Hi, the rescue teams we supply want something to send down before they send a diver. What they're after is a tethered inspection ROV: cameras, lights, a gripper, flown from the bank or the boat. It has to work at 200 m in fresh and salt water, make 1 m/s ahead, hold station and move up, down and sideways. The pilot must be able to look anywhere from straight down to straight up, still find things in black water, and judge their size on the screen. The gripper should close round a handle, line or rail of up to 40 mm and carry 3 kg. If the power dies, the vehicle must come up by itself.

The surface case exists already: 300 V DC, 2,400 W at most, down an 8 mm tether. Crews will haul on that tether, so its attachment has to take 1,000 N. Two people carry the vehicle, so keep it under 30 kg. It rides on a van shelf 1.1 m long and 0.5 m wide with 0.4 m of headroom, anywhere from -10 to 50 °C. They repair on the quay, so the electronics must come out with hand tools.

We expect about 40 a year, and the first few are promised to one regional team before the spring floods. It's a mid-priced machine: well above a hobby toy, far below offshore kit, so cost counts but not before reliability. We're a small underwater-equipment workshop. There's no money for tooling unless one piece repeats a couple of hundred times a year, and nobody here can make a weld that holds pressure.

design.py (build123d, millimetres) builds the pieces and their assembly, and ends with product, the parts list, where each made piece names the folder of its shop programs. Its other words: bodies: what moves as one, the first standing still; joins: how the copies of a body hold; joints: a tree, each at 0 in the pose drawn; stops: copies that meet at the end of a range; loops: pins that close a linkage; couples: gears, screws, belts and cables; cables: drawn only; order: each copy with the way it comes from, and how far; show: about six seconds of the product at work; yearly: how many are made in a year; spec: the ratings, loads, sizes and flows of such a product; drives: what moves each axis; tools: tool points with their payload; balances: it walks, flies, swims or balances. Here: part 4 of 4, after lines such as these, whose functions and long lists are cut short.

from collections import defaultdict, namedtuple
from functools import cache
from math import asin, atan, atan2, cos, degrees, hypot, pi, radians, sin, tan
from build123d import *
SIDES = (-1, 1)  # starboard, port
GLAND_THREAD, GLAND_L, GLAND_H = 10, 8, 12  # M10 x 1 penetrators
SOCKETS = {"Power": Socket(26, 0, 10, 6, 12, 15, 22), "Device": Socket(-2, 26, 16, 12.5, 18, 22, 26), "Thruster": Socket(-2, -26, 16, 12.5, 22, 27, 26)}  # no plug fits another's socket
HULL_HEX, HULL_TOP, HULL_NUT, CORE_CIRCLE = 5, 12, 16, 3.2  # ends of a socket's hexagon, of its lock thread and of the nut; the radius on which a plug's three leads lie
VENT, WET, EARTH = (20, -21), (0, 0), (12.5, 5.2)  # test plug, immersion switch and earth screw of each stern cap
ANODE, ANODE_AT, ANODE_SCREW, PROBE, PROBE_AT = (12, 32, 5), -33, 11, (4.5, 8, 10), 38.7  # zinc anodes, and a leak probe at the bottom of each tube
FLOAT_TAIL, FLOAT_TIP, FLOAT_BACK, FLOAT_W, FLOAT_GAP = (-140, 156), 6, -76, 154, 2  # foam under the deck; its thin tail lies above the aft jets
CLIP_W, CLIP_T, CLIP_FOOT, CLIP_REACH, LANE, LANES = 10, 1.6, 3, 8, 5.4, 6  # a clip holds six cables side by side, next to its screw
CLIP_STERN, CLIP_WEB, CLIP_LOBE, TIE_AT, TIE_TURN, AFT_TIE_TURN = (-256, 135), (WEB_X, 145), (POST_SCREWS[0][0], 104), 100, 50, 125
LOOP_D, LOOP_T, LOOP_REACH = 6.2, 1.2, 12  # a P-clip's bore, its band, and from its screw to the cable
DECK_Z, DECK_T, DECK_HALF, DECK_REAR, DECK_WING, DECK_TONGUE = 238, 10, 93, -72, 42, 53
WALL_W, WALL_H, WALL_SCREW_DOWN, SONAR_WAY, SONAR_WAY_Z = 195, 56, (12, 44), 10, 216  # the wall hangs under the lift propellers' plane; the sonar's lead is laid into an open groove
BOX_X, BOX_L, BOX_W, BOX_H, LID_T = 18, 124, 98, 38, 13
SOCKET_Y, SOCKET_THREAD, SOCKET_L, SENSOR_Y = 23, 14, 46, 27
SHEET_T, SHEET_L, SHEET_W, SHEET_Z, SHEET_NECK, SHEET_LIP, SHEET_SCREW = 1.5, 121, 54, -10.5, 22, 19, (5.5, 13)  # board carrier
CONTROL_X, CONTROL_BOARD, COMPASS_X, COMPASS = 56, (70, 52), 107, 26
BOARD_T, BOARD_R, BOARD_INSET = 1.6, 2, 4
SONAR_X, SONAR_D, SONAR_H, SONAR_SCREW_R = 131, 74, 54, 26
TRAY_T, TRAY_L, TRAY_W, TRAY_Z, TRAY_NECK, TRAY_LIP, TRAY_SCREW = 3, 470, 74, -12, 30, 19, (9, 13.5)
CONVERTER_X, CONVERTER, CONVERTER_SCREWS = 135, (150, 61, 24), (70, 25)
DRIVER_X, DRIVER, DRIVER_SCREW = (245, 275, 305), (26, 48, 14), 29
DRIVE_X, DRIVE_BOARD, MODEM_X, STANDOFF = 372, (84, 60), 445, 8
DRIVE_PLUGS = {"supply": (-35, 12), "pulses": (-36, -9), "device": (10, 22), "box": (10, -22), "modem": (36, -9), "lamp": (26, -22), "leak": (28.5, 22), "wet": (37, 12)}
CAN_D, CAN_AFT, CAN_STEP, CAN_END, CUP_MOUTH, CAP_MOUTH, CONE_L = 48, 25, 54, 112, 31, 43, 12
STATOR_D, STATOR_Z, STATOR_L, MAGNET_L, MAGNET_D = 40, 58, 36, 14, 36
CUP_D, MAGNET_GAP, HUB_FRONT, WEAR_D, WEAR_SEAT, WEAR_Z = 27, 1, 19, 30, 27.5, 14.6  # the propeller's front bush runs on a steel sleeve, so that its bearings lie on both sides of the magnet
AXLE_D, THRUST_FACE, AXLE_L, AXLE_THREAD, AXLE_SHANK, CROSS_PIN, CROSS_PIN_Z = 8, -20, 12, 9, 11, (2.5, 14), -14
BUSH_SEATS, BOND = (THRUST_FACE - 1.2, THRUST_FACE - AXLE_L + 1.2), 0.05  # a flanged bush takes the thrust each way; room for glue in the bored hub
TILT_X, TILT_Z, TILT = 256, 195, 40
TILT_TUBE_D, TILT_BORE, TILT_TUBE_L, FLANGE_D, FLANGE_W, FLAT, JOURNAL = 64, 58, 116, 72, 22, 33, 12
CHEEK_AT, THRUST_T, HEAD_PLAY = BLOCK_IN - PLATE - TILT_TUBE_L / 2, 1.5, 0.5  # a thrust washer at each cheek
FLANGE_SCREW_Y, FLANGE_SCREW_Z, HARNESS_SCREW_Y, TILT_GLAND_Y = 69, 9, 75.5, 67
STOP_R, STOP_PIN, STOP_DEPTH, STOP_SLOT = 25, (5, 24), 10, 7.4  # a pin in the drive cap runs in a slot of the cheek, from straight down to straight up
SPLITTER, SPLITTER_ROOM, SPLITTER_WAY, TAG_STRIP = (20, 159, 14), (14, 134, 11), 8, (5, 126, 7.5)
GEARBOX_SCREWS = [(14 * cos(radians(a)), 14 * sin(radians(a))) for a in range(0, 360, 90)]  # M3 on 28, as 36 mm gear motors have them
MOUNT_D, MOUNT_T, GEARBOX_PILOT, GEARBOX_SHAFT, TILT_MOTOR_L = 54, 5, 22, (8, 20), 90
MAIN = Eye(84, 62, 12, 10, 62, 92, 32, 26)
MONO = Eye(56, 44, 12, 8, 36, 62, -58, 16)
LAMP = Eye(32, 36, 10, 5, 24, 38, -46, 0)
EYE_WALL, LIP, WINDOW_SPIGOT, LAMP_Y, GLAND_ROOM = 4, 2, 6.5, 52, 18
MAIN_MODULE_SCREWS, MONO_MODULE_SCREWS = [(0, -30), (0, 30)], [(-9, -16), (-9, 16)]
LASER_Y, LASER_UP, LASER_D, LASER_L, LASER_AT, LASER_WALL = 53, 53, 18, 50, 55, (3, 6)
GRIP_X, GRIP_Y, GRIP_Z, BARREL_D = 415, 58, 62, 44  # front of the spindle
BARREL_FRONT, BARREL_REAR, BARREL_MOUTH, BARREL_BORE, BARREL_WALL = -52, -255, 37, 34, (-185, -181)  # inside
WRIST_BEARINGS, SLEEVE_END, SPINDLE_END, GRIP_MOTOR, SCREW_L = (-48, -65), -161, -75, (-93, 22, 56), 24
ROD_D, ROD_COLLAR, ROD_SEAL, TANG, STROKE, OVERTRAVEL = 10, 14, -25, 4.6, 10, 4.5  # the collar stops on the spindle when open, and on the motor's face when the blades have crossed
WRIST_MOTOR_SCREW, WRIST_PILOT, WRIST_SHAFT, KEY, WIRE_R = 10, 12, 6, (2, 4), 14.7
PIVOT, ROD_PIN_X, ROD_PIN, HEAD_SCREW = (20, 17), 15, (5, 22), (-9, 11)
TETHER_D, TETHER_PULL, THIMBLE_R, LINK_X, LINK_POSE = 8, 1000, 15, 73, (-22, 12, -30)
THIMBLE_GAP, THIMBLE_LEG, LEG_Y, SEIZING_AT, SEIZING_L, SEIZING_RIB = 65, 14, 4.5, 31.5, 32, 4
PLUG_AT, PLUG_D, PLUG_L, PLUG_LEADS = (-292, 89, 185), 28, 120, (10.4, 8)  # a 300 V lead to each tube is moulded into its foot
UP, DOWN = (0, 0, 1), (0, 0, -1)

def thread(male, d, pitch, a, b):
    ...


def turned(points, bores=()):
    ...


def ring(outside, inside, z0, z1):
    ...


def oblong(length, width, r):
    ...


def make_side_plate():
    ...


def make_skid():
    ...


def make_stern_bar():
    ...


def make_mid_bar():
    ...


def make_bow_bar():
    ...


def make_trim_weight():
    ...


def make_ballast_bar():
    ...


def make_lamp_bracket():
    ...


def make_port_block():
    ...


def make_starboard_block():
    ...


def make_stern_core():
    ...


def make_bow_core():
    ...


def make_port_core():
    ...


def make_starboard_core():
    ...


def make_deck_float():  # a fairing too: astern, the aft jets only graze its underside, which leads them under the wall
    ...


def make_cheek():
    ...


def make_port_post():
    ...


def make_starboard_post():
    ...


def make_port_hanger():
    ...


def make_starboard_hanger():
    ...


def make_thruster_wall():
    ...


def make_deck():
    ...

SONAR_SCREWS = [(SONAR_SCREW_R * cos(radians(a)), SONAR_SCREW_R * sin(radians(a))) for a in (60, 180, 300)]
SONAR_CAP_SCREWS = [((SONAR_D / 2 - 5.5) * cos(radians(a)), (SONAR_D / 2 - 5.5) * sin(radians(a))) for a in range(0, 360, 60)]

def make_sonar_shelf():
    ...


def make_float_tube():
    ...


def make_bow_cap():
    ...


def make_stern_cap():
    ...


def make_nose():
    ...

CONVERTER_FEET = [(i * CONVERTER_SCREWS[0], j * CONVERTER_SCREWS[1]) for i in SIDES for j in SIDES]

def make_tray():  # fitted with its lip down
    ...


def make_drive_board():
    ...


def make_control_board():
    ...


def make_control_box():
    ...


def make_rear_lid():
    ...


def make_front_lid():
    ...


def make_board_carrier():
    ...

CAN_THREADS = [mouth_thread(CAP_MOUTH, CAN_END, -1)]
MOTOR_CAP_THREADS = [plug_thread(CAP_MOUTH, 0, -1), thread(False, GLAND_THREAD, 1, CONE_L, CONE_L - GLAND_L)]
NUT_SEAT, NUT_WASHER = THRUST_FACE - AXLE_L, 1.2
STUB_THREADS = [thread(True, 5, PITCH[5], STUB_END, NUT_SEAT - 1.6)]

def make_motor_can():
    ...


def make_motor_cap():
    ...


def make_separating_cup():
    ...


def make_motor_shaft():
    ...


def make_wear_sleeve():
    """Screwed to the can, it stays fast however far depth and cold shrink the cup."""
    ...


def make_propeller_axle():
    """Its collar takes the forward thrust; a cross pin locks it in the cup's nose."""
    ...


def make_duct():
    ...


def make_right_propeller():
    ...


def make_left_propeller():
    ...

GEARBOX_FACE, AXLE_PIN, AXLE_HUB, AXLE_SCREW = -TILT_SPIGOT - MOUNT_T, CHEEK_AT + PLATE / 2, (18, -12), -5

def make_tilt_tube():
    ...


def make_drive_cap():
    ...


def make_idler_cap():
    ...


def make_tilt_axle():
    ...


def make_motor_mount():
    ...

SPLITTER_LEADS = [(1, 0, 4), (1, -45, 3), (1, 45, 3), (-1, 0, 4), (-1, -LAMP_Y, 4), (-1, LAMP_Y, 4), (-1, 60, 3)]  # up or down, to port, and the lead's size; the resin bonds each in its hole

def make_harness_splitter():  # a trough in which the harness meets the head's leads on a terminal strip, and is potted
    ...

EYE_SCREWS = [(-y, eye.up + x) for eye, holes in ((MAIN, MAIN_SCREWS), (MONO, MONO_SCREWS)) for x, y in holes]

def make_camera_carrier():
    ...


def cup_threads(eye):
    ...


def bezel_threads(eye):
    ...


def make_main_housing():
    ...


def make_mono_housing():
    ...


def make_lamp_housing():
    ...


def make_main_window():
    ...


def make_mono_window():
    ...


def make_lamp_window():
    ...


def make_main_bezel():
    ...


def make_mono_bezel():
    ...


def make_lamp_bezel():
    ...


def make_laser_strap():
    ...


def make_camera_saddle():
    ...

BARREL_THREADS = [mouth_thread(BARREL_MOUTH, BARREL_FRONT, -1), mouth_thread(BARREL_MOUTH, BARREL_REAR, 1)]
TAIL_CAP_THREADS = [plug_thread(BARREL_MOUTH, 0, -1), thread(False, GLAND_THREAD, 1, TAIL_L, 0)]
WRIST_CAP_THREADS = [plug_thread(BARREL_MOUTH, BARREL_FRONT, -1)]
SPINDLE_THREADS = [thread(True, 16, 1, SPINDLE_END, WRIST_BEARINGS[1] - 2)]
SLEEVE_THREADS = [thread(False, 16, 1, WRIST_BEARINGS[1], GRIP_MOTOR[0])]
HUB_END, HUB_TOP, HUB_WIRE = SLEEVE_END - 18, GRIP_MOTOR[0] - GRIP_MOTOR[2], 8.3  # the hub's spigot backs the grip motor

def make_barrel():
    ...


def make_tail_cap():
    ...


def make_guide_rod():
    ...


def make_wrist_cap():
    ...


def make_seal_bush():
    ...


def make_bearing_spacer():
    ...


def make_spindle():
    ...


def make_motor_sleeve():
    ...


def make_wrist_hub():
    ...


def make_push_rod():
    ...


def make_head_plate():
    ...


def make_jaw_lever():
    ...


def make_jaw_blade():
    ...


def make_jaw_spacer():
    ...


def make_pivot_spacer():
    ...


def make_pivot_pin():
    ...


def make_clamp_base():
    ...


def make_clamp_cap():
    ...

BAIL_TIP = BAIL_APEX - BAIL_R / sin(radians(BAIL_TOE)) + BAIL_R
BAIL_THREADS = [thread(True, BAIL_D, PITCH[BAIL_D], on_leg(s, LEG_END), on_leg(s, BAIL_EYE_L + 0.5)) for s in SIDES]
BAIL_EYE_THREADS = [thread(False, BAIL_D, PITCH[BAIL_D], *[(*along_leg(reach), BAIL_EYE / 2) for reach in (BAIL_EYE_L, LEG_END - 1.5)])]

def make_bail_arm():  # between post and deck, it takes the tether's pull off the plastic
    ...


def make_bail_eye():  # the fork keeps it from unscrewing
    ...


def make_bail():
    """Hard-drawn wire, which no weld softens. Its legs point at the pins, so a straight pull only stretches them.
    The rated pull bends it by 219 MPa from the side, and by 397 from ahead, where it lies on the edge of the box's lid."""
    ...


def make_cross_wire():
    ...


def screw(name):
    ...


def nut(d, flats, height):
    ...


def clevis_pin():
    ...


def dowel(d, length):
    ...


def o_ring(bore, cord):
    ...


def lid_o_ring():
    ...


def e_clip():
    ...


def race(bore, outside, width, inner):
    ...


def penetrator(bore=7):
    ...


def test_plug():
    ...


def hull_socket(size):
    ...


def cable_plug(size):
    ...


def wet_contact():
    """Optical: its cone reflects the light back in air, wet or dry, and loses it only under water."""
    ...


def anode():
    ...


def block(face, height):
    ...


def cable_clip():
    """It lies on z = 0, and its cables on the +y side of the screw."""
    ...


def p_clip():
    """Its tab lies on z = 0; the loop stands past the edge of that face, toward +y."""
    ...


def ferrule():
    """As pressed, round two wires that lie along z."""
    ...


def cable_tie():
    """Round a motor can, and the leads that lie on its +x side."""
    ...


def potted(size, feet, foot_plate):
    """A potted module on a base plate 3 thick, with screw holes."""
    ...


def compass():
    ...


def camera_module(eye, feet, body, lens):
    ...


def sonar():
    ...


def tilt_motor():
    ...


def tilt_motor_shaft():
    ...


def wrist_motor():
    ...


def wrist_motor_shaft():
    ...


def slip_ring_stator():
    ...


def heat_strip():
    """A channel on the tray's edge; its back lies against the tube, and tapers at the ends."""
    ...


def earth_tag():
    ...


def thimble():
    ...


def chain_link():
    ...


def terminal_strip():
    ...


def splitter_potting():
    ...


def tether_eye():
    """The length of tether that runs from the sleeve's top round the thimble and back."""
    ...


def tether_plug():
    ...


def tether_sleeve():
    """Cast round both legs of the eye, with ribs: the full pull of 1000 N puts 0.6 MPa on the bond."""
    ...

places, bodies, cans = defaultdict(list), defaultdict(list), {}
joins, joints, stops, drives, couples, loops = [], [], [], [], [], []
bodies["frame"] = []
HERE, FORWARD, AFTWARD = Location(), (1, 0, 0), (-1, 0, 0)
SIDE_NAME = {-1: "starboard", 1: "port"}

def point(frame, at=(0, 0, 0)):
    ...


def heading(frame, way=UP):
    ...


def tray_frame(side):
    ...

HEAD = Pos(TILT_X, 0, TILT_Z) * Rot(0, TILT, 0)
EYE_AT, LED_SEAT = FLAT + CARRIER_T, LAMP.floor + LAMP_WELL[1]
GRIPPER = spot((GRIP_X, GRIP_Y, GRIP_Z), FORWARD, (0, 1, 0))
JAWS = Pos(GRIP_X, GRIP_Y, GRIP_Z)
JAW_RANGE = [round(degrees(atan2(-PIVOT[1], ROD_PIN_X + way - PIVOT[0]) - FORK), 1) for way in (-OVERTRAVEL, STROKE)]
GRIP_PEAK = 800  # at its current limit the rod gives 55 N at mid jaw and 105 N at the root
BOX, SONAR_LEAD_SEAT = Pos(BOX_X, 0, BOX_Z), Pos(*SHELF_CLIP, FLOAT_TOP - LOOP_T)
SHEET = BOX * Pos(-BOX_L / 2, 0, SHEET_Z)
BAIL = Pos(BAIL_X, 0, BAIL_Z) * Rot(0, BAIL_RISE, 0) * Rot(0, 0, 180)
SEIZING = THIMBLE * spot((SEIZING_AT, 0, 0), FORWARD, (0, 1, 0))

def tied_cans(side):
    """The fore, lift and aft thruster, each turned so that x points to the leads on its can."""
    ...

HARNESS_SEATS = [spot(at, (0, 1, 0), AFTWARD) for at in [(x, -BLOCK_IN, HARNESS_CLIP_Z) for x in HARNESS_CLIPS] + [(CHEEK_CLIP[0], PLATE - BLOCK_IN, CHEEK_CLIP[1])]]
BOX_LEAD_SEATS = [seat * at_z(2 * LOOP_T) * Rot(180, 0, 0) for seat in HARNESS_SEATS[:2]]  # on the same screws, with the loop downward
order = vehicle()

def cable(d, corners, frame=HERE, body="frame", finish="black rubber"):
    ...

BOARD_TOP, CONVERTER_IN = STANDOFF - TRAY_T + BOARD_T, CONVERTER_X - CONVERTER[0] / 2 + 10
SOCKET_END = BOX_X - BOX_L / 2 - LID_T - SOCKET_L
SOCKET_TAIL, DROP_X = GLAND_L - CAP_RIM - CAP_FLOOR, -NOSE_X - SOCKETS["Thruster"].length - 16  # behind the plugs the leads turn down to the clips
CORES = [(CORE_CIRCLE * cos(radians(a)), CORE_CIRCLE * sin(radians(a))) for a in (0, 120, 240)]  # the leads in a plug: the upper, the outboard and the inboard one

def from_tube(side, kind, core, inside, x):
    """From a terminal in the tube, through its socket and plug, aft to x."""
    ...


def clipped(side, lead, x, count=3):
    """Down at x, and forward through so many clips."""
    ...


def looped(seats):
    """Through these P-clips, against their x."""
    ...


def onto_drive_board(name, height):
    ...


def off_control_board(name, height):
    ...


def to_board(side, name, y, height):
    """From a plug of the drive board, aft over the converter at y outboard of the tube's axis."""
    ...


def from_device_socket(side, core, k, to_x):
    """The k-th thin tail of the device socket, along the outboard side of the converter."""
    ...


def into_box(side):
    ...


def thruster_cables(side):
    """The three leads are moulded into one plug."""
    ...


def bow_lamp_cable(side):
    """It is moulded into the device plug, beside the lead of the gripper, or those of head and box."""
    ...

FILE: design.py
def tray_cables(side):
    tray, out = tray_frame(side), []
    for k, x in enumerate(DRIVER_X):
        for inset, finish in ((0, "red rubber"), (4, "black rubber")):
            start, end, y, z = CONVERTER_X + 58 + inset, x - 6 - inset, 8 - 4 * k, 39 - inset
            out.append(cable(3, [(start, y, CONVERTER[2]), (start, y, z), (end, y, z), (end, y, DRIVER[2])], tray, finish=finish))
        out.append(cable(2, [(x + 8, -9, DRIVER[2]), (x + 8, -9, 24), *onto_drive_board("pulses", 24)], tray, finish="white rubber"))
    out.append(cable(3, [(CONVERTER_X + 58, -5, CONVERTER[2]), (CONVERTER_X + 58, -5, 43), *onto_drive_board("supply", 43)], tray, finish="red rubber"))
    tag = [(2.2, k * EARTH[1], k * EARTH[0] - TRAY_Z) for k in (1.8, 2.35)]
    out.append(cable(2, [*tag, (18, 11, 41), (42, 9, 13), (CONVERTER_IN, 9, 13)], tray, finish="green rubber"))
    out.append(cable(2, [(CONVERTER_X - 55, 0, CONVERTER[2]), (CONVERTER_X - 55, 0, 46), (MODEM_X, 0, 46), (MODEM_X, 0, DRIVER[2])], tray, finish="orange rubber"))
    out.append(cable(2, [(MODEM_X - 8, -9, DRIVER[2]), (MODEM_X - 8, -9, 24), *onto_drive_board("modem", 24)], tray, finish="orange rubber"))
    for up, pin, finish in ((-1, -1.25, "red rubber"), (0, 1.25, "black rubber")):
        out.append(cable(1, [*from_device_socket(side, CORES[1], up, DRIVE_X), *[(x + pin, y, z) for x, y, z in onto_drive_board("lamp", 20 + 2 * up)]], tray, finish=finish))
    wet, leak = (WET[1], WET[0] - TRAY_Z), -TRAY_Z - PROBE_AT + PROBE[0] / 2
    probes = (("wet", 7, [(SOCKET_TAIL, *wet), (6, *wet), (18, 10, 3), (26, 27, 3)], {-1: "red", 0: "blue", 1: "black"}),
              ("leak", 4, [(24, 0, leak), (24, 0, -16), (15, 19, -12), (15, 19, 1), (26, 30, 1)], {-0.5: "blue", 0.5: "black"}))
    for name, z, start, cores in probes:
        x = DRIVE_X + DRIVE_PLUGS[name][0]
        way = [*start, (32, 35, z), (x, 35, z), (x, 35, 20), *onto_drive_board(name, 20)]
        out += [cable(1, [(a + off * (k > 0), b + off, c) for k, (a, b, c) in enumerate(way)], tray, finish=f"{colour} rubber") for off, colour in cores.items()]
    return out


def tether():
    """The eye between the two lengths is a piece."""
    top, (down, up) = (*PLUG_AT[:2], PLUG_AT[2] + PLUG_L), (["link", point(SEIZING, (s * LEG_Y, 0, SEIZING_L)), heading(SEIZING, (0, 0, -s))] for s in (1, -1))
    lead = [["frame", [-290, -38, 600], [0.7, 0, -0.7]], ["frame", [-215, -40, 480], [0.35, 0, -0.94]], down]
    tail = [up, ["frame", [-255, 25, 392], [-0.75, 0.6, -0.1]]] + [["plug", list(at), list(DOWN)] for at in (top, (*PLUG_AT[:2], PLUG_AT[2] + PLUG_LEADS[1]))]
    return [{"d": TETHER_D, "finish": "yellow rubber", "through": way} for way in (lead, tail)]


HARNESS_EXIT = (25, 25)  # where, and how steeply, the harness leaves the splitter's resin
HARNESS_BIGHT = [((207, -60, 200), (-0.2, 0.6, -0.8)), ((182, -26, 193), (-0.3, 1, 0.7))]  # 170 hang free: the whole tilt takes 150, the way to the nearest duct 198


def head_cables():
    back, edge, out = -FLAT - SPLITTER_WAY, TAG_STRIP[0] / 2, []
    for y, size in ((0, MAIN), (0, MONO), (-LAMP_Y, LAMP), (LAMP_Y, LAMP)):
        up, end = size.up + size.gland, LED_SEAT if size is LAMP else size.length - WINDOW_SPIGOT - 14
        out.append(cable(4, [(back, y, edge if up > 0 else -edge), (back, y, up * 0.6), (-15, y, up), (EYE_AT + end, y, up)], HEAD, "head"))
    for s in SIDES:
        out.append(cable(3, [(back, s * 45, edge), (back, s * 45, 32), (25, s * LASER_Y, MAIN.up + LASER_UP), (LASER_AT, s * LASER_Y, MAIN.up + LASER_UP)], HEAD, "head"))
    y, low, motor = SPLITTER_LEADS[-1][1], -FLAT - GLAND_H - 10, TILT_MOTOR_L - GEARBOX_FACE - TILT_TUBE_L / 2
    out.append(cable(3, [(back, y, -edge), (back, y, -30), (-22, TILT_GLAND_Y, low), (0, TILT_GLAND_Y, low), (0, TILT_GLAND_Y, 0), (0, motor, 0)], HEAD, "head"))
    ledge, x = looped(HARNESS_SEATS), DROP_X - 13
    harness = cable(6, from_tube(-1, "Device", CORES[0], to_board(-1, "device", 26, 38), x) + [(x, *ledge[0][1:])] + ledge[1:-1] + [point(HARNESS_SEATS[-1], (-CLIP_W / 2, LOOP_REACH, -LOOP_D / 2))])
    harness["through"] += [["frame", list(at), list(way)] for at, way in HARNESS_BIGHT]
    rise, depth = radians(HARNESS_EXIT[1]), SPLITTER_ROOM[2] - TAG_STRIP[2]
    harness["through"] += [["head", point(HEAD, (deep - FLAT - SPLITTER[2], HARNESS_EXIT[0] + deep / tan(rise), 0)), heading(HEAD, (sin(rise), cos(rise), 0))] for deep in (0, depth)]
    video = cable(1.5, [*from_device_socket(-1, CORES[0], 1, MODEM_X - 20), (MODEM_X + 8, -15, 22), (MODEM_X + 8, -15, DRIVER[2])], tray_frame(-1), finish="grey rubber")
    return out + [harness, video]


def gripper_cables():
    motor, cores = BARREL_WALL[0] - 52, ((-0.5, "red rubber"), (0.5, "black rubber"))
    can = [point(tied_cans(1)[1], (CAN_D / 2 + LANE / 2, LANE / 2, z)) for z in (80, CAN_END + 22)]
    way = clipped(1, "gripper", DROP_X - 12) + can + [(40, GRIP_Y + 6, GRIP_Z - 10), (100, GRIP_Y, GRIP_Z), point(GRIPPER, (0, 0, motor))]
    return [cable(5, from_tube(1, "Device", CORES[0], to_board(1, "device", 26, 28.5), DROP_X - 12) + way),
            *[cable(1, [(8 * off, 6, motor), (8 * off, 6, motor - 3.3), (off, WIRE_R, motor - 3.3), (off, WIRE_R, HUB_END + 2)], GRIPPER, finish=finish) for off, finish in cores],
            *[cable(1, [(-HUB_WIRE, off, HUB_END + 16), (-HUB_WIRE, off, HUB_TOP)], GRIPPER, "wrist", finish) for off, finish in cores]]


def power_cables():
    """Each tube has its own lead from the tether's plug, and so its own earth; the starboard one crosses under the deck float."""
    (x, y, z), off, inside = PLUG_AT, PLUG_LEADS[0] / 4, [(CONVERTER_IN, 0, -TRAY_Z), (CONVERTER_IN - 22, 0, -TRAY_Z)]
    port = [(x - off, y, z + PLUG_LEADS[1]), (x - off, y, z - 18), (x - 37, y, z - 18)] + from_tube(1, "Power", (0, 0), inside, x - 37)[::-1]
    there, back = (clipped(side, "power", at)[:-1] for side, at in ((1, x + off), (-1, DROP_X + 5)))
    starboard = [(x + off, y, z + PLUG_LEADS[1]), (x + off, y, z - 10), *there, *[(CLIP_LOBE[0] + 22, *way[-1][1:]) for way in (there, back)], *back[::-1]] + from_tube(-1, "Power", (0, 0), inside, DROP_X + 5)[::-1]
    wall, turn = sorted(looped(BOX_LEAD_SEATS)), SOCKET_END - 19
    box = from_tube(-1, "Device", CORES[2], to_board(-1, "box", 20, 28.5), DROP_X - 13) + [(DROP_X - 13, *wall[0][1:]), (turn, *wall[0][1:]), (turn, -SOCKET_Y, SONAR_WAY_Z)] + into_box(-1)
    fore, aft = looped([SONAR_LEAD_SEAT])
    sonar_lead = [(SONAR_X, 0, DECK_Z - 4), (SONAR_X, 0, SONAR_WAY_Z), (fore[0] + 22, 0, SONAR_WAY_Z), fore, aft, (aft[0] - 22, 0, SONAR_WAY_Z), (FLOAT_BACK - 18, 0, SONAR_WAY_Z), (turn, SOCKET_Y, SONAR_WAY_Z)] + into_box(1)
    return [cable(5, port), cable(5, starboard), cable(5, box), cable(4, sonar_lead),
            cable(1.5, [*off_control_board("compass", 17), (COMPASS_X - 5, 5, 17), (COMPASS_X - 5, 5, 7.6 + BOARD_T)], SHEET, finish="white rubber"),
            cable(1.5, [*off_control_board("depth", 16), (BOX_L - 12, -SENSOR_Y, -SHEET_Z), (BOX_L + LID_T - 10, -SENSOR_Y, -SHEET_Z)], SHEET, finish="white rubber")]


def cables():
    sided = [lead for s in SIDES for lead in (*thruster_cables(s), bow_lamp_cable(s), *tray_cables(s))]
    return tether() + power_cables() + sided + head_cables() + gripper_cables()


# ---------------------------------------------------------------- parts list
YELLOW, BLACK, WHITE, ANODISED, GREY = "#e6b012 plastic", "black plastic", "white plastic", "black anodised", "#9aa3ad paint"
ALU, SHEET_ALU, STAINLESS, ACETAL = "aluminium 6061-T6", "aluminium 5052-H32", "stainless steel 316", "acetal (POM)"
MADE = {
    ("PP", YELLOW): ["Side plate", "Cheek", "Port post", "Starboard post", "Deck", "Camera saddle"],
    ("PP", WHITE): ["Stern bar", "Mid bar", "Bow bar"],
    ("PP", BLACK): ["Port block", "Starboard block", "Thruster wall", "Sonar shelf"],
    ("HDPE", BLACK): ["Skid"],
    ("foam", BLACK): ["Port core", "Starboard core", "Bow core", "Stern core", "Deck float"],  # rigid closed-cell PVC of 200 kg/m3
    ("foam", "black paint"): ["Nose"],  # the same, under a tough polyurethane coat
    ("PP-GF30", BLACK): ["Duct"],  # it takes up no water, so the collar stays tight
    ("PA12", BLACK): ["Right propeller", "Left propeller"],
    (ACETAL, BLACK): ["Separating cup", "Seal bush", "Laser strap", "Clamp base", "Clamp cap"],
    ("acrylic", "clear"): ["Main window", "Mono window", "Lamp window"],
    (ALU, "#e6a812 paint"): ["Float tube"],
    (ALU, GREY): ["Control box", "Rear lid", "Front lid"],
    (ALU, "aluminium"): ["Bow cap", "Stern cap", "Barrel", "Tail cap", "Wrist cap", "Spindle", "Motor sleeve", "Wrist hub", "Bearing spacer"],
    (ALU, ANODISED): ["Motor can", "Motor cap", "Tilt tube", "Drive cap", "Idler cap", "Main housing", "Mono housing", "Lamp housing", "Main bezel", "Mono bezel", "Lamp bezel", "Bail arm", "Harness splitter"],
    (SHEET_ALU, ANODISED): ["Camera carrier", "Jaw blade", "Lamp bracket", "Port hanger", "Starboard hanger"],
    (SHEET_ALU, "aluminium"): ["Tray", "Board carrier", "Motor mount"],
    (STAINLESS, "stainless steel"): ["Trim weight", "Ballast bar", "Tilt axle", "Head plate", "Jaw lever", "Jaw spacer", "Pivot spacer", "Pivot pin", "Wear sleeve", "Propeller axle", "Guide rod", "Bail eye"],
    ("stainless spring steel 301", "stainless steel"): ["Bail", "Cross wire"],
    ("stainless steel 420", "stainless steel"): ["Motor shaft"],
    ("phosphor bronze", "bronze"): ["Push rod"],
    ("FR4", "green plastic"): ["Drive board", "Control board"],
}
THREADS = {"Motor can": CAN_THREADS, "Motor cap": MOTOR_CAP_THREADS, "Propeller axle": STUB_THREADS, "Bail": BAIL_THREADS, "Bail eye": BAIL_EYE_THREADS,
           "Barrel": BARREL_THREADS, "Tail cap": TAIL_CAP_THREADS, "Wrist cap": WRIST_CAP_THREADS, "Spindle": SPINDLE_THREADS, "Motor sleeve": SLEEVE_THREADS}
for kind, size in (("Main", MAIN), ("Mono", MONO), ("Lamp", LAMP)):
    THREADS |= {f"{kind} housing": cup_threads(size), f"{kind} bezel": bezel_threads(size)}
STANDARDS = {"Cap screw": "ISO4762", "Button screw": "ISO7380", "Countersunk screw": "ISO10642", "Set screw": "ISO4026", "Tapping screw": "TAPPING", "O-ring": "ORING", "Standoff": "STANDOFF"}


def standard(piece):
    kind, _, size = piece.rpartition(" ")
    return f"{STANDARDS[kind]} {size}" if kind in STANDARDS else None


def unit(name, grams, material, finish, *threads):
    return {"bought": name, "grams": grams, "material": material, "finish": finish} | ({"threads": list(threads)} if threads else {})


THRUSTER_MOTOR = "frameless brushless motor 40 x 36, 24 V 300 W"
TILT_MOTOR = "planetary gear motor 36 mm with Hall encoder, 264:1, 24 V 8 W"
WRIST_MOTOR = "planetary gear motor 26 mm with keyed shaft, 300:1, 24 V 6 W"
SCREW_MOTOR = "gear motor 22 mm with M6 lead screw and thrust bearing, 24 V 6 W"
CONNECTOR = "underwater bulkhead connector M14 x 1.5 with face seal, plug and locking ring, 8 ways"
HULL_CONNECTORS = {"Power": ("underwater bulkhead connector M10 x 1 with face seal, shrouded pins, moulded plug and M12 nut, keyed, 3 ways with leading earth, 600 V 10 A, 30 bar", 10, 7),
                   "Device": ("underwater bulkhead connector M16 x 1 with face seal, moulded plug and M18 nut, keyed, 20 ways, 60 V 3 A, 30 bar", 22, 15),
                   "Thruster": ("underwater bulkhead connector M16 x 1 with face seal, moulded plug and M22 nut, keyed, 9 ways, 60 V 16 A, 30 bar", 32, 22)}  # grams of socket and plug
SLIP_RING = "through-bore slip ring 12 x 34 with torque notch, 2 ways, 2 A"
BOUGHT = {
    "Thruster stator": unit(THRUSTER_MOTOR, 170, "electrical steel M270-35A", "copper"),
    "Thruster rotor": unit(THRUSTER_MOTOR, 70, "neodymium", "steel"),
    "Inner magnet": unit("ring magnet 22 x 14 x 14, N48, 8 poles", 23, "neodymium", "nickel"),
    "Outer magnet": unit("ring magnet 36 x 29 x 14, N48, 8 poles, epoxy coated", 38, "neodymium", BLACK),
    "Propeller bush": unit("flanged water-lubricated composite bush 8 x 10 x 5.5", 0.5, "phenolic laminate", "brown plastic"),
    "Front bush": unit("water-lubricated composite bush 30 x 36 x 5", 2, "phenolic laminate", "brown plastic"),
    "Bail pivot": unit("clevis pin 6 x 20 with groove for an E-clip", 6, STAINLESS, "stainless steel"),
    "Wet contact": unit("optical immersion switch M10 x 1 with face seal and cone tip, open collector, 5 V, 30 bar", 5, "PPSU", BLACK, thread(True, GLAND_THREAD, 1, 0, -GLAND_L)),
    "Leak probe": unit("self-adhesive leak probe with sponge tip, 5 V", 1, "PA6", "blue plastic"),
    "Anode": unit("zinc anode 32 x 12 x 5", 12, "zinc", "zinc steel"),
    "Cable clip": unit("multiple cable clip for six cables of 5 mm", 1.5, "PA6", BLACK),
    "P-clip": unit("P-clip for a cable of 6 mm", 0.6, "PA6", BLACK),
    "Ferrule": unit("twin press ferrule for wire of 8 mm", 16, STAINLESS, "stainless steel"),
    "Cable tie": unit("cable tie 4.8 x 200", 1.3, "PA6", BLACK) | {"flexible": True},
    "Test plug": unit("vacuum test plug M10 x 1 with face seal, 30 bar", 5, ALU, ANODISED, thread(True, GLAND_THREAD, 1, 0, -GLAND_L)),
    "Earth tag": unit("crimped ring terminal M4 with toothed face", 1, "copper", "tin"),
    "Heat strip": unit("self-adhesive thermal gap filler strip, 3 W/m K", 14, "silicone", "grey rubber"),
    "Thimble": unit("open rope thimble for 8 mm", 7, STAINLESS, "stainless steel"),
    "Penetrator": unit("compression cable penetrator M10 x 1 with face seal, 30 bar", 6, ALU, ANODISED, thread(True, GLAND_THREAD, 1, 0, -GLAND_L)),
    "Converter": unit("DC-DC converter 300 V to 24 V 1200 W, isolated, with input fuse and thermal cut-out", 320, ALU, "aluminium"),
    "Thruster driver": unit("brushless motor driver 24 V 20 A with fuse and current limit", 35, ALU, "blue plastic"),
    "Tether modem": unit("power-line modem with two-channel video server and RS-485, 24 V 4 W", 35, ALU, BLACK),
    "Compass": unit("tilt-compensated compass module 5 V", 3, "FR4", "red plastic"),
    "Depth sensor": unit("pressure sensor 30 bar M10 x 1 with face seal, 3.3 V", 12, STAINLESS, "stainless steel", thread(True, GLAND_THREAD, 1, 0, -10)),
    "Box socket": unit(CONNECTOR, 45, STAINLESS, "black rubber", thread(True, SOCKET_THREAD, 1.5, 0, -12)),
    "Locking ring": unit(CONNECTOR, 15, STAINLESS, "stainless steel"),
    "Sonar": unit("scanning sonar 360 degrees, 24 V 4 W", 300, ACETAL, BLACK, *[thread(False, 4, 0.7, (x, y, 0), (x, y, 10)) for x, y in SONAR_SCREWS],
                  *[thread(False, 3, 0.5, (x, y, SONAR_H), (x, y, SONAR_H - 7.5)) for x, y in SONAR_CAP_SCREWS]),
    "Tilt motor": unit(TILT_MOTOR, 280, "steel", "steel", *[thread(False, 3, 0.5, (x, y, 0), (x, y, -6.5)) for x, y in GEARBOX_SCREWS]),
    "Thrust washer": unit("polymer thrust washer 12 x 24 x 1.5", 1, "PTFE", BLACK),

    "Tilt motor shaft": unit(TILT_MOTOR, 11, "steel", "steel"),
    "Colour camera": unit("colour zoom camera module with LED ring and control over its coax, 24 V 3 W", 110, ALU, "dark grey plastic"),
    "Monochrome camera": unit("low-light monochrome camera module, 24 V 1 W", 35, ALU, "dark grey plastic"),
    "LED module": unit("LED lamp module with reflector and driver, 24 V 10 W", 8, ALU, WHITE),
    "Laser pointer": unit("sealed laser pointer 18 x 50, 650 nm, 24 V", 28, ALU, ANODISED),
    "Terminal strip": unit("solder terminal strip, 14 ways, 5 A", 6, "phenolic laminate", "brown plastic"),
    "Splitter potting": unit("polyurethane potting resin", 17, "TPU", BLACK),
    "Wrist motor": unit(WRIST_MOTOR, 115, "steel", "steel", *[thread(False, 3, 0.5, (s * WRIST_MOTOR_SCREW, 0, 0), (s * WRIST_MOTOR_SCREW, 0, -6)) for s in SIDES]),
    "Wrist motor shaft": unit(WRIST_MOTOR, 6, "steel", "steel"),
    "Grip motor": unit(SCREW_MOTOR, 100, "steel", "steel"),
    "Lead screw": unit(SCREW_MOTOR, 6, "steel", "steel", thread(True, 6, 1, 1, SCREW_L)),
    "Slip ring stator": unit(SLIP_RING, 10, "PC", BLACK),
    "Slip ring rotor": unit(SLIP_RING, 8, "PC", "brass"),
    "Lid O-ring": unit("O-ring 57 x 2", 1, "rubber NBR", "black rubber"),
    "Tether link": unit("quick link 4 mm with screw gate", 12, STAINLESS, "stainless steel"),  # the tether leaves the bail with it
    "Tether eye": unit("tether 8 mm with aramid braid under a polyurethane jacket", 9, "TPU", "yellow rubber"),
    "Tether sleeve": unit("polyurethane splice resin, cast on", 8, "TPU", "#b07828 plastic"),
    "Tether plug": unit("underwater in-line connector 600 V 10 A, 4 ways, mated, with two moulded leads", 110, "rubber CR", "black rubber"),
    "Rod pin": {"bought": "ISO2338 5x22"},
    "Stop pin": {"bought": "ISO2338 5x24"},
    "Cross pin": {"bought": "ISO2338 2.5x14"},
    "E-clip": {"bought": "DIN6799 4"},
    "Washer M6": {"bought": "ISO7089 M6"},
    "Wide washer M4": unit("wide washer 4.3 x 12 x 1", 1, STAINLESS, "stainless steel"),
    "Wide washer M5": unit("wide washer 5.3 x 15 x 1.2", 1.5, STAINLESS, "stainless steel"),
    "Wire bush": unit("insulating sleeve 3 x 12", 0.1, "PA6", WHITE),
    "Lock nut M3": {"bought": "ISO10511 M3"},
    "Lock nut M4": {"bought": "ISO10511 M4"},
    "Lock nut M5": {"bought": "ISO7040 M5"},
}
for kind, (name, socket_grams, plug_grams) in HULL_CONNECTORS.items():
    size = SOCKETS[kind]
    BOUGHT[f"{kind} socket"] = unit(name, socket_grams, STAINLESS, "stainless steel", thread(True, size.thread, 1, 0, -GLAND_L), thread(True, size.lock, 1, HULL_TOP, HULL_HEX))
    BOUGHT[f"{kind} plug"] = unit(name, plug_grams, "TPU", BLACK, thread(False, size.lock, 1, HULL_HEX + 1, HULL_TOP))
BEARINGS = {688: (8, 16, 5), 6801: (12, 21, 5), 6803: (17, 26, 5), 6003: (17, 35, 10)}  # the 688s have both rings pressed, and are bought with C3 clearance
pieces = {name: {"folder": name.lower().replace(" ", "_"), "material": material, "finish": finish} for (material, finish), names in MADE.items() for name in names}
for name, threads in THREADS.items():
    pieces[name]["threads"] = threads
pieces |= BOUGHT
pieces |= {f"Bearing {size} {part} ring": {"bought": f"BEARING {size}"} for size in BEARINGS for part in ("inner", "outer")}
pieces |= {name: {"bought": standard(name)} for name in places if standard(name)}
for entry in pieces.values():
    if entry.get("bought", "").startswith(("ISO", "DIN", "TAPPING")):
        entry |= {"material": STAINLESS, "finish": "stainless steel"}
    elif entry.get("bought", "").startswith("ORING"):
        entry["material"] = "rubber NBR"


def placed(name, shape=None):
    shape = shape or screw(standard(name))
    return [place * shape for place in places[name]]


if __name__ == "__main__":
    assembly = Compound(children=[
        *placed("Side plate", make_side_plate()),  # Side plate
        *placed("Skid", make_skid()),  # Skid
        *placed("Stern bar", make_stern_bar()),  # Stern bar
        *placed("Mid bar", make_mid_bar()),  # Mid bar
        *placed("Bow bar", make_bow_bar()),  # Bow bar
        *placed("Trim weight", make_trim_weight()),  # Trim weight
        *placed("Lamp bracket", make_lamp_bracket()),  # Lamp bracket
        *placed("Port block", make_port_block()),  # Port block
        *placed("Starboard block", make_starboard_block()),  # Starboard block
        *placed("Ballast bar", make_ballast_bar()),  # Ballast bar
        *placed("Port core", make_port_core()),  # Port core
        *placed("Starboard core", make_starboard_core()),  # Starboard core
        *placed("Bow core", make_bow_core()),  # Bow core
        *placed("Stern core", make_stern_core()),  # Stern core
        *placed("Deck float", make_deck_float()),  # Deck float
        *placed("Cheek", make_cheek()),  # Cheek
        *placed("Port post", make_port_post()),  # Port post
        *placed("Starboard post", make_starboard_post()),  # Starboard post
        *placed("Port hanger", make_port_hanger()),  # Port hanger
        *placed("Starboard hanger", make_starboard_hanger()),  # Starboard hanger
        *placed("Thruster wall", make_thruster_wall()),  # Thruster wall
        *placed("Deck", make_deck()),  # Deck
        *placed("Sonar shelf", make_sonar_shelf()),  # Sonar shelf
        *placed("Float tube", make_float_tube()),  # Float tube
        *placed("Bow cap", make_bow_cap()),  # Bow cap
        *placed("Stern cap", make_stern_cap()),  # Stern cap
        *placed("Nose", make_nose()),  # Nose
        *placed("Tray", make_tray()),  # Tray
        *placed("Drive board", make_drive_board()),  # Drive board
        *placed("Control box", make_control_box()),  # Control box
        *placed("Rear lid", make_rear_lid()),  # Rear lid
        *placed("Front lid", make_front_lid()),  # Front lid
        *placed("Board carrier", make_board_carrier()),  # Board carrier
        *placed("Control board", make_control_board()),  # Control board
        *placed("Motor can", make_motor_can()),  # Motor can
        *placed("Motor cap", make_motor_cap()),  # Motor cap
        *placed("Separating cup", make_separating_cup()),  # Separating cup
        *placed("Wear sleeve", make_wear_sleeve()),  # Wear sleeve
        *placed("Propeller axle", make_propeller_axle()),  # Propeller axle
        *placed("Motor shaft", make_motor_shaft()),  # Motor shaft
        *placed("Duct", make_duct()),  # Duct
        *placed("Right propeller", make_right_propeller()),  # Right propeller
        *placed("Left propeller", make_left_propeller()),  # Left propeller
        *placed("Tilt tube", make_tilt_tube()),  # Tilt tube
        *placed("Drive cap", make_drive_cap()),  # Drive cap
        *placed("Idler cap", make_idler_cap()),  # Idler cap
        *placed("Tilt axle", make_tilt_axle()),  # Tilt axle
        *placed("Motor mount", make_motor_mount()),  # Motor mount
        *placed("Harness splitter", make_harness_splitter()),  # Harness splitter
        *placed("Camera carrier", make_camera_carrier()),  # Camera carrier
        *placed("Main housing", make_main_housing()),  # Main housing
        *placed("Main window", make_main_window()),  # Main window
        *placed("Main bezel", make_main_bezel()),  # Main bezel
        *placed("Mono housing", make_mono_housing()),  # Mono housing
        *placed("Mono window", make_mono_window()),  # Mono window
        *placed("Mono bezel", make_mono_bezel()),  # Mono bezel
        *placed("Lamp housing", make_lamp_housing()),  # Lamp housing
        *placed("Lamp window", make_lamp_window()),  # Lamp window
        *placed("Lamp bezel", make_lamp_bezel()),  # Lamp bezel
        *placed("Laser strap", make_laser_strap()),  # Laser strap
        *placed("Camera saddle", make_camera_saddle()),  # Camera saddle
        *placed("Barrel", make_barrel()),  # Barrel
        *placed("Tail cap", make_tail_cap()),  # Tail cap
        *placed("Guide rod", make_guide_rod()),  # Guide rod
        *placed("Wrist cap", make_wrist_cap()),  # Wrist cap
        *placed("Seal bush", make_seal_bush()),  # Seal bush
        *placed("Bearing spacer", make_bearing_spacer()),  # Bearing spacer
        *placed("Spindle", make_spindle()),  # Spindle
        *placed("Motor sleeve", make_motor_sleeve()),  # Motor sleeve
        *placed("Wrist hub", make_wrist_hub()),  # Wrist hub
        *placed("Push rod", make_push_rod()),  # Push rod
        *placed("Head plate", make_head_plate()),  # Head plate
        *placed("Jaw lever", make_jaw_lever()),  # Jaw lever
        *placed("Jaw blade", make_jaw_blade()),  # Jaw blade
        *placed("Jaw spacer", make_jaw_spacer()),  # Jaw spacer
        *placed("Pivot spacer", make_pivot_spacer()),  # Pivot spacer
        *placed("Pivot pin", make_pivot_pin()),  # Pivot pin
        *placed("Clamp base", make_clamp_base()),  # Clamp base
        *placed("Clamp cap", make_clamp_cap()),  # Clamp cap
        *placed("Bail", make_bail()),  # Bail
        *placed("Cross wire", make_cross_wire()),  # Cross wire
        *placed("Bail eye", make_bail_eye()),  # Bail eye
        *placed("Bail arm", make_bail_arm()),  # Bail arm
        *placed("Thruster stator", turned([(22, 0), (STATOR_D - 0.05, 0), (STATOR_D - 0.05, STATOR_L + 1.5), (0, STATOR_L + 1.5), (0, STATOR_L), (22, STATOR_L)])),  # Thruster stator
        *placed("Thruster rotor", turned([(8, 0), (10.4, 0), (10.4, 3), (21, 3), (21, STATOR_L - 2), (8, STATOR_L - 2)])),  # Thruster rotor
        *placed("Inner magnet", ring(22, 14, 0, MAGNET_L)),  # Inner magnet
        *placed("Outer magnet", ring(MAGNET_D - BOND, CUP_D + 2 * MAGNET_GAP, 0, MAGNET_L)),  # Outer magnet
        *placed("Propeller bush", turned([(8.05, -4.5), (10 - BOND, -4.5), (10 - BOND, 0), (15, 0), (15, 1), (8.05, 1)])),  # Propeller bush
        *placed("Front bush", ring(MAGNET_D - BOND, WEAR_D, 0, HUB_FRONT - MAGNET_L)),  # Front bush
        *placed("Bail pivot", clevis_pin()),  # Bail pivot
        *placed("Power socket", hull_socket(SOCKETS["Power"])),  # Power socket
        *placed("Device socket", hull_socket(SOCKETS["Device"])),  # Device socket
        *placed("Thruster socket", hull_socket(SOCKETS["Thruster"])),  # Thruster socket
        *placed("Power plug", cable_plug(SOCKETS["Power"])),  # Power plug
        *placed("Device plug", cable_plug(SOCKETS["Device"])),  # Device plug
        *placed("Thruster plug", cable_plug(SOCKETS["Thruster"])),  # Thruster plug
        *placed("Wet contact", wet_contact()),  # Wet contact
        *placed("Leak probe", block(oblong(*PROBE[:2], 1), PROBE[2])),  # Leak probe
        *placed("Anode", anode()),  # Anode
        *placed("Cable clip", cable_clip()),  # Cable clip
        *placed("P-clip", p_clip()),  # P-clip
        *placed("Ferrule", ferrule()),  # Ferrule
        *placed("Cable tie", cable_tie()),  # Cable tie
        *placed("Test plug", test_plug()),  # Test plug
        *placed("Earth tag", earth_tag()),  # Earth tag
        *placed("Heat strip", heat_strip()),  # Heat strip
        *placed("Thimble", thimble()),  # Thimble
        *placed("Penetrator", penetrator()),  # Penetrator
        *placed("Converter", potted((CONVERTER[0] - 20, *CONVERTER[1:]), CONVERTER_FEET, CONVERTER[:2])),  # Converter
        *placed("Thruster driver", potted(DRIVER, [(0, s * DRIVER_SCREW) for s in SIDES], (DRIVER[0], 66))),  # Thruster driver
        *placed("Tether modem", potted((40, *DRIVER[1:]), [(0, s * DRIVER_SCREW) for s in SIDES], (40, 66))),  # Tether modem
        *placed("Compass", compass()),  # Compass
        *placed("Depth sensor", turned([(0, -10), (GLAND_THREAD, -10), (GLAND_THREAD, 0), (15, 0), (15, 5), (4, 5), (4, 3), (0, 3)])),  # Depth sensor
        *placed("Box socket", turned([(7, -12), (SOCKET_THREAD, -12), (SOCKET_THREAD, 0), (30, 0), (30, 16), (28, 16), (28, 26), (13, SOCKET_L), (7, SOCKET_L)])),  # Box socket
        *placed("Locking ring", turned([(28, 16), (33, 16), (35, 17), (35, 24), (33, 25), (28, 25)])),  # Locking ring
        *placed("Sonar", sonar()),  # Sonar
        *placed("Tilt motor", tilt_motor()),  # Tilt motor
        *placed("Tilt motor shaft", tilt_motor_shaft()),  # Tilt motor shaft
        *placed("Thrust washer", ring(24, JOURNAL + 0.2, 0, THRUST_T)),  # Thrust washer
        *placed("Colour camera", camera_module(MAIN, MAIN_MODULE_SCREWS, 44, 22)),  # Colour camera
        *placed("Monochrome camera", camera_module(MONO, MONO_MODULE_SCREWS, 24, 16)),  # Monochrome camera
        *placed("LED module", turned([(0, 0), (22, 0), (22, 14), (20.5, 14), (7, 3), (0, 5, -4)])),  # LED module
        *placed("Laser pointer", turned([(0, 0), (LASER_D - 4, 0), (LASER_D - 0.06, 2), (LASER_D - 0.06, LASER_L - 1), (LASER_D - 2, LASER_L), (7, LASER_L), (7, LASER_L - 2), (0, LASER_L - 2)])),  # Laser pointer
        *placed("Terminal strip", terminal_strip()),  # Terminal strip
        *placed("Splitter potting", splitter_potting()),  # Splitter potting
        *placed("Wrist motor", wrist_motor()),  # Wrist motor
        *placed("Wrist motor shaft", wrist_motor_shaft()),  # Wrist motor shaft
        *placed("Grip motor", turned([(0, -GRIP_MOTOR[2]), (GRIP_MOTOR[1] - 0.04, -GRIP_MOTOR[2]), (GRIP_MOTOR[1] - 0.04, 0), (6.1, 0), (6.1, -10), (0, -10)])),  # Grip motor
        *placed("Lead screw", turned([(0, -9.9), (6, -9.9), (6, SCREW_L - 0.5), (5, SCREW_L), (0, SCREW_L)])),  # Lead screw
        *placed("Slip ring stator", slip_ring_stator()),  # Slip ring stator
        *placed("Slip ring rotor", ring(24, 12, 0, 14)),  # Slip ring rotor
        *placed("Lid O-ring", lid_o_ring()),  # Lid O-ring
        *placed("Tether link", chain_link()),  # Tether link
        *placed("Tether eye", tether_eye()),  # Tether eye
        *placed("Tether sleeve", tether_sleeve()),  # Tether sleeve
        *placed("Tether plug", tether_plug()),  # Tether plug
        *placed("Rod pin", dowel(*ROD_PIN)),  # Rod pin
        *placed("Stop pin", dowel(*STOP_PIN)),  # Stop pin
        *placed("Cross pin", dowel(*CROSS_PIN)),  # Cross pin
        *placed("E-clip", e_clip()),  # E-clip
        *placed("Washer M6", ring(12, 6.4, 0, 1.6)),  # Washer M6
        *placed("Wide washer M4", ring(12, 4.3, 0, 1)),  # Wide washer M4
        *placed("Wide washer M5", ring(15, 5.3, 0, NUT_WASHER)),  # Wide washer M5
        *placed("Wire bush", ring(2.9, 2.2, 0, HUB_TOP - SLEEVE_END)),  # Wire bush
        *placed("Lock nut M3", nut(3, 5.5, 4)),  # Lock nut M3
        *placed("Lock nut M4", nut(4, 7, 5)),  # Lock nut M4
        *placed("Lock nut M5", nut(5, 8, 6)),  # Lock nut M5
        *placed("Bearing 688 inner ring", race(*BEARINGS[688], True)),  # Bearing 688 inner ring
        *placed("Bearing 688 outer ring", race(*BEARINGS[688], False)),  # Bearing 688 outer ring
        *placed("Bearing 6801 inner ring", race(*BEARINGS[6801], True)),  # Bearing 6801 inner ring
        *placed("Bearing 6801 outer ring", race(*BEARINGS[6801], False)),  # Bearing 6801 outer ring
        *placed("Bearing 6803 inner ring", race(*BEARINGS[6803], True)),  # Bearing 6803 inner ring
        *placed("Bearing 6803 outer ring", race(*BEARINGS[6803], False)),  # Bearing 6803 outer ring
        *placed("Bearing 6003 inner ring", race(*BEARINGS[6003], True)),  # Bearing 6003 inner ring
        *placed("Bearing 6003 outer ring", race(*BEARINGS[6003], False)),  # Bearing 6003 outer ring
        *placed("O-ring 79.5x3", o_ring(79.5, 3)),  # O-ring 79.5x3
        *placed("O-ring 73x2", o_ring(73, 2)),  # O-ring 73x2
        *placed("O-ring 55x2", o_ring(55, 2)),  # O-ring 55x2
        *placed("O-ring 45x2", o_ring(45, 2)),  # O-ring 45x2
        *placed("O-ring 40x2", o_ring(40, 2)),  # O-ring 40x2
        *placed("O-ring 34x2", o_ring(34, 2)),  # O-ring 34x2
        *placed("O-ring 28x2", o_ring(28, 2)),  # O-ring 28x2
        *placed("O-ring 21x2", o_ring(21, 2)),  # O-ring 21x2
        *placed("O-ring 17x2", o_ring(17, 2)),  # O-ring 17x2
        *placed("O-ring 9.5x1.5", o_ring(9.5, 1.5)),  # O-ring 9.5x1.5
        *placed("O-ring 7.5x1.5", o_ring(7.5, 1.5)),  # O-ring 7.5x1.5
        *placed("Standoff M3x8", ring(4.2, 3, 0, 8)),  # Standoff M3x8
        *placed("Standoff M3x6", ring(4.2, 3, 0, 6)),  # Standoff M3x6
        *placed("Cap screw M3x8"),  # Cap screw M3x8
        *placed("Cap screw M3x10"),  # Cap screw M3x10
        *placed("Cap screw M3x14"),  # Cap screw M3x14
        *placed("Cap screw M3x16"),  # Cap screw M3x16
        *placed("Cap screw M3x20"),  # Cap screw M3x20
        *placed("Cap screw M4x8"),  # Cap screw M4x8
        *placed("Cap screw M4x10"),  # Cap screw M4x10
        *placed("Cap screw M4x12"),  # Cap screw M4x12
        *placed("Cap screw M4x25"),  # Cap screw M4x25
        *placed("Cap screw M4x30"),  # Cap screw M4x30
        *placed("Cap screw M4x50"),  # Cap screw M4x50
        *placed("Cap screw M5x14"),  # Cap screw M5x14
        *placed("Cap screw M5x20"),  # Cap screw M5x20
        *placed("Cap screw M5x25"),  # Cap screw M5x25
        *placed("Cap screw M5x30"),  # Cap screw M5x30
        *placed("Cap screw M6x40"),  # Cap screw M6x40
        *placed("Button screw M3x6"),  # Button screw M3x6
        *placed("Button screw M4x12"),  # Button screw M4x12
        *placed("Button screw M4x16"),  # Button screw M4x16
        *placed("Button screw M4x18"),  # Button screw M4x18
        *placed("Button screw M4x20"),  # Button screw M4x20
        *placed("Button screw M4x30"),  # Button screw M4x30
        *placed("Button screw M5x30"),  # Button screw M5x30
        *placed("Button screw M5x35"),  # Button screw M5x35
        *placed("Countersunk screw M3x8"),  # Countersunk screw M3x8
        *placed("Countersunk screw M3x10"),  # Countersunk screw M3x10
        *placed("Countersunk screw M3x12"),  # Countersunk screw M3x12
        *placed("Countersunk screw M4x12"),  # Countersunk screw M4x12
        *placed("Countersunk screw M4x20"),  # Countersunk screw M4x20
        *placed("Countersunk screw M5x25"),  # Countersunk screw M5x25
        *placed("Countersunk screw M5x30"),  # Countersunk screw M5x30
        *placed("Countersunk screw M5x35"),  # Countersunk screw M5x35
        *placed("Set screw M3x3"),  # Set screw M3x3
        *placed("Set screw M3x6"),  # Set screw M3x6
        *placed("Set screw M5x6"),  # Set screw M5x6
        *placed("Tapping screw 4.2x16"),  # Tapping screw 4.2x16
        *placed("Tapping screw 4.2x25"),  # Tapping screw 4.2x25
    ])

# Rails. 300 V DC, 8 A: surface case (breaker, stop button, contactor, insulation monitor) > tether > plug > a lead of 4 A to each tube's power socket > converter.
#   24 V, 50 A in each tube: converter > three thruster drivers (each limited to 12 A, 0.48 N m; a red and a black lead of 1.5 mm2 to each) and the drive board (3 A fuse). 5 V: a regulator on each board.
# Earth: a core of the tether and of each 300 V lead, with a screw of its own in each stern cap. The M3 screws bond tube and bow cap to it: their threads and
#   countersinks are masked bare, and they go in with conductive paste. The same screws put the tube under its cap's anode. Only the tubes take 300 V in.
# Each stern cap has three sockets, whose shells and nuts differ: power (300 V, M12), device (24 V, M18) and thruster (24 V, M22). Their nuts stand 14 mm apart,
#   and a spanner reaches each from the rim. Unplugged, the cap comes out with its tray. Clips and ties hold every lead away from the ducts.
# Thrusters: a three-core 1 mm2 cable from its driver to each stator; sensorless, no brake. The drive board gives each driver its pulse. The ducts have no guards:
#   a board gives pulses only while the pilot's arming switch is on and its optical wet contact, 45 mm under the tube's top, is in water. A film or a cut lead reads as dry.
# Each drive board reads its leak probe, which 1 mm of water in the tube wets, and switches its side's bow lamp (0.4 A) through the device socket.
# Port drive board: bridge A (0.7 A) grip motor, through the slip ring; bridge B (0.5 A, which is 2.1 to 3 N m) wrist motor; both by the gripper cable.
# Starboard drive board: bridge B (0.5 A, which is 2.6 to 3.8 N m) tilt motor, bridge A free, a switch of their own for head lamps and lasers (0.9 A); with the tilt encoder and the cameras' 24 V by the harness and splitter.
#   A board reads both bridges' current, and cuts one that stays at its limit for 0.3 s: that ends the gripper's stroke, spares a stalled wrist, and zeroes the tilt encoder.
# Video: two coaxial cores of the harness > device socket > starboard modem. Each tube's modem puts its board's RS-485, and the video, on the 300 V pair.
# Control board: 24 V and RS-485 by the box cable; it reads compass, depth sensor and sonar. Both RS-485 pairs have a TVS array at their plug.
#   The compass (5 V) and the depth sensor (3.3 V) have plugs of different series, so neither fits the other's socket.
# The stop button opens the surface contactor, which cuts every drive; a watchdog stops them 0.5 s after the link is lost.
# Other screws in metal go in with thread locker; in PP they lock themselves.
product = {
    "name": "Tethered inspection ROV",
    "yearly": 40,
    "pieces": pieces,
    "bodies": dict(bodies),
    "joins": joins,
    "joints": joints,
    "stops": stops,
    "couples": couples,
    "loops": loops,
    "drives": drives,
    "tools": [{"on": "Spindle-1", "at": point(JAWS, (120, 0, 0)), "payload_kg": 3}],  # the shut jaws are a loop round the load, and the lead screw locks them
    "balances": True,  # it swims: level, rising with 3 N in fresh water, its buoyancy 18 mm above its centre of mass (4.8 N m of righting). A thruster gives 43 N.
    # Without pitch or drift it heaves on 76 N (the fore pair at a third, astern), runs ahead on 106 N and astern on 82, sways on 26 N and yaws on 12 N m.
    # It holds 1 kg of steel level in the jaws; the rated 3 kg hangs it 60 degrees bow down, and comes up on the tether
    "cables": cables(),
    "order": order,
    "show": [
        {"move": {"tilt": TILT, "port lift": 720, "starboard lift": -720}, "light": True, "seconds": 1.2},
        {"move": {"tilt": TILT + 55, "grip": STROKE, "port fore": 1080, "starboard fore": -1080, "port aft": 1080, "starboard aft": -1080}, "seconds": 1.6},
        {"move": {"tilt": 0, "wrist": 90, "port fore": 1800, "starboard fore": -1800, "port aft": 1800, "starboard aft": -1800}, "seconds": 1.4},
        {"move": {"grip": -OVERTRAVEL}, "seconds": 1},
        {"move": {"wrist": 0, "port lift": -360, "starboard lift": 360}, "seconds": 1},
    ],
    "spec": {
        "grams": 27000, "volts": 300, "watts": 2400, "ip": 68,  # 200 m: 20 bar from outside on every housing
        "loads": [{"on": "Bail-1", "newtons": TETHER_PULL, "way": heading(BAIL, FORWARD), "at": point(BAIL, (BAIL_TIP, 0, 0))}],
        "work": [{"drive": "grip", "by": "motor", "rated": GRIP_PEAK, "out": f"{name} jaw", "travel": round(JAW_RANGE[1] - JAW_RANGE[0], 1), "newtons": 5000} for name in SIDE_NAME.values()],
    },
}
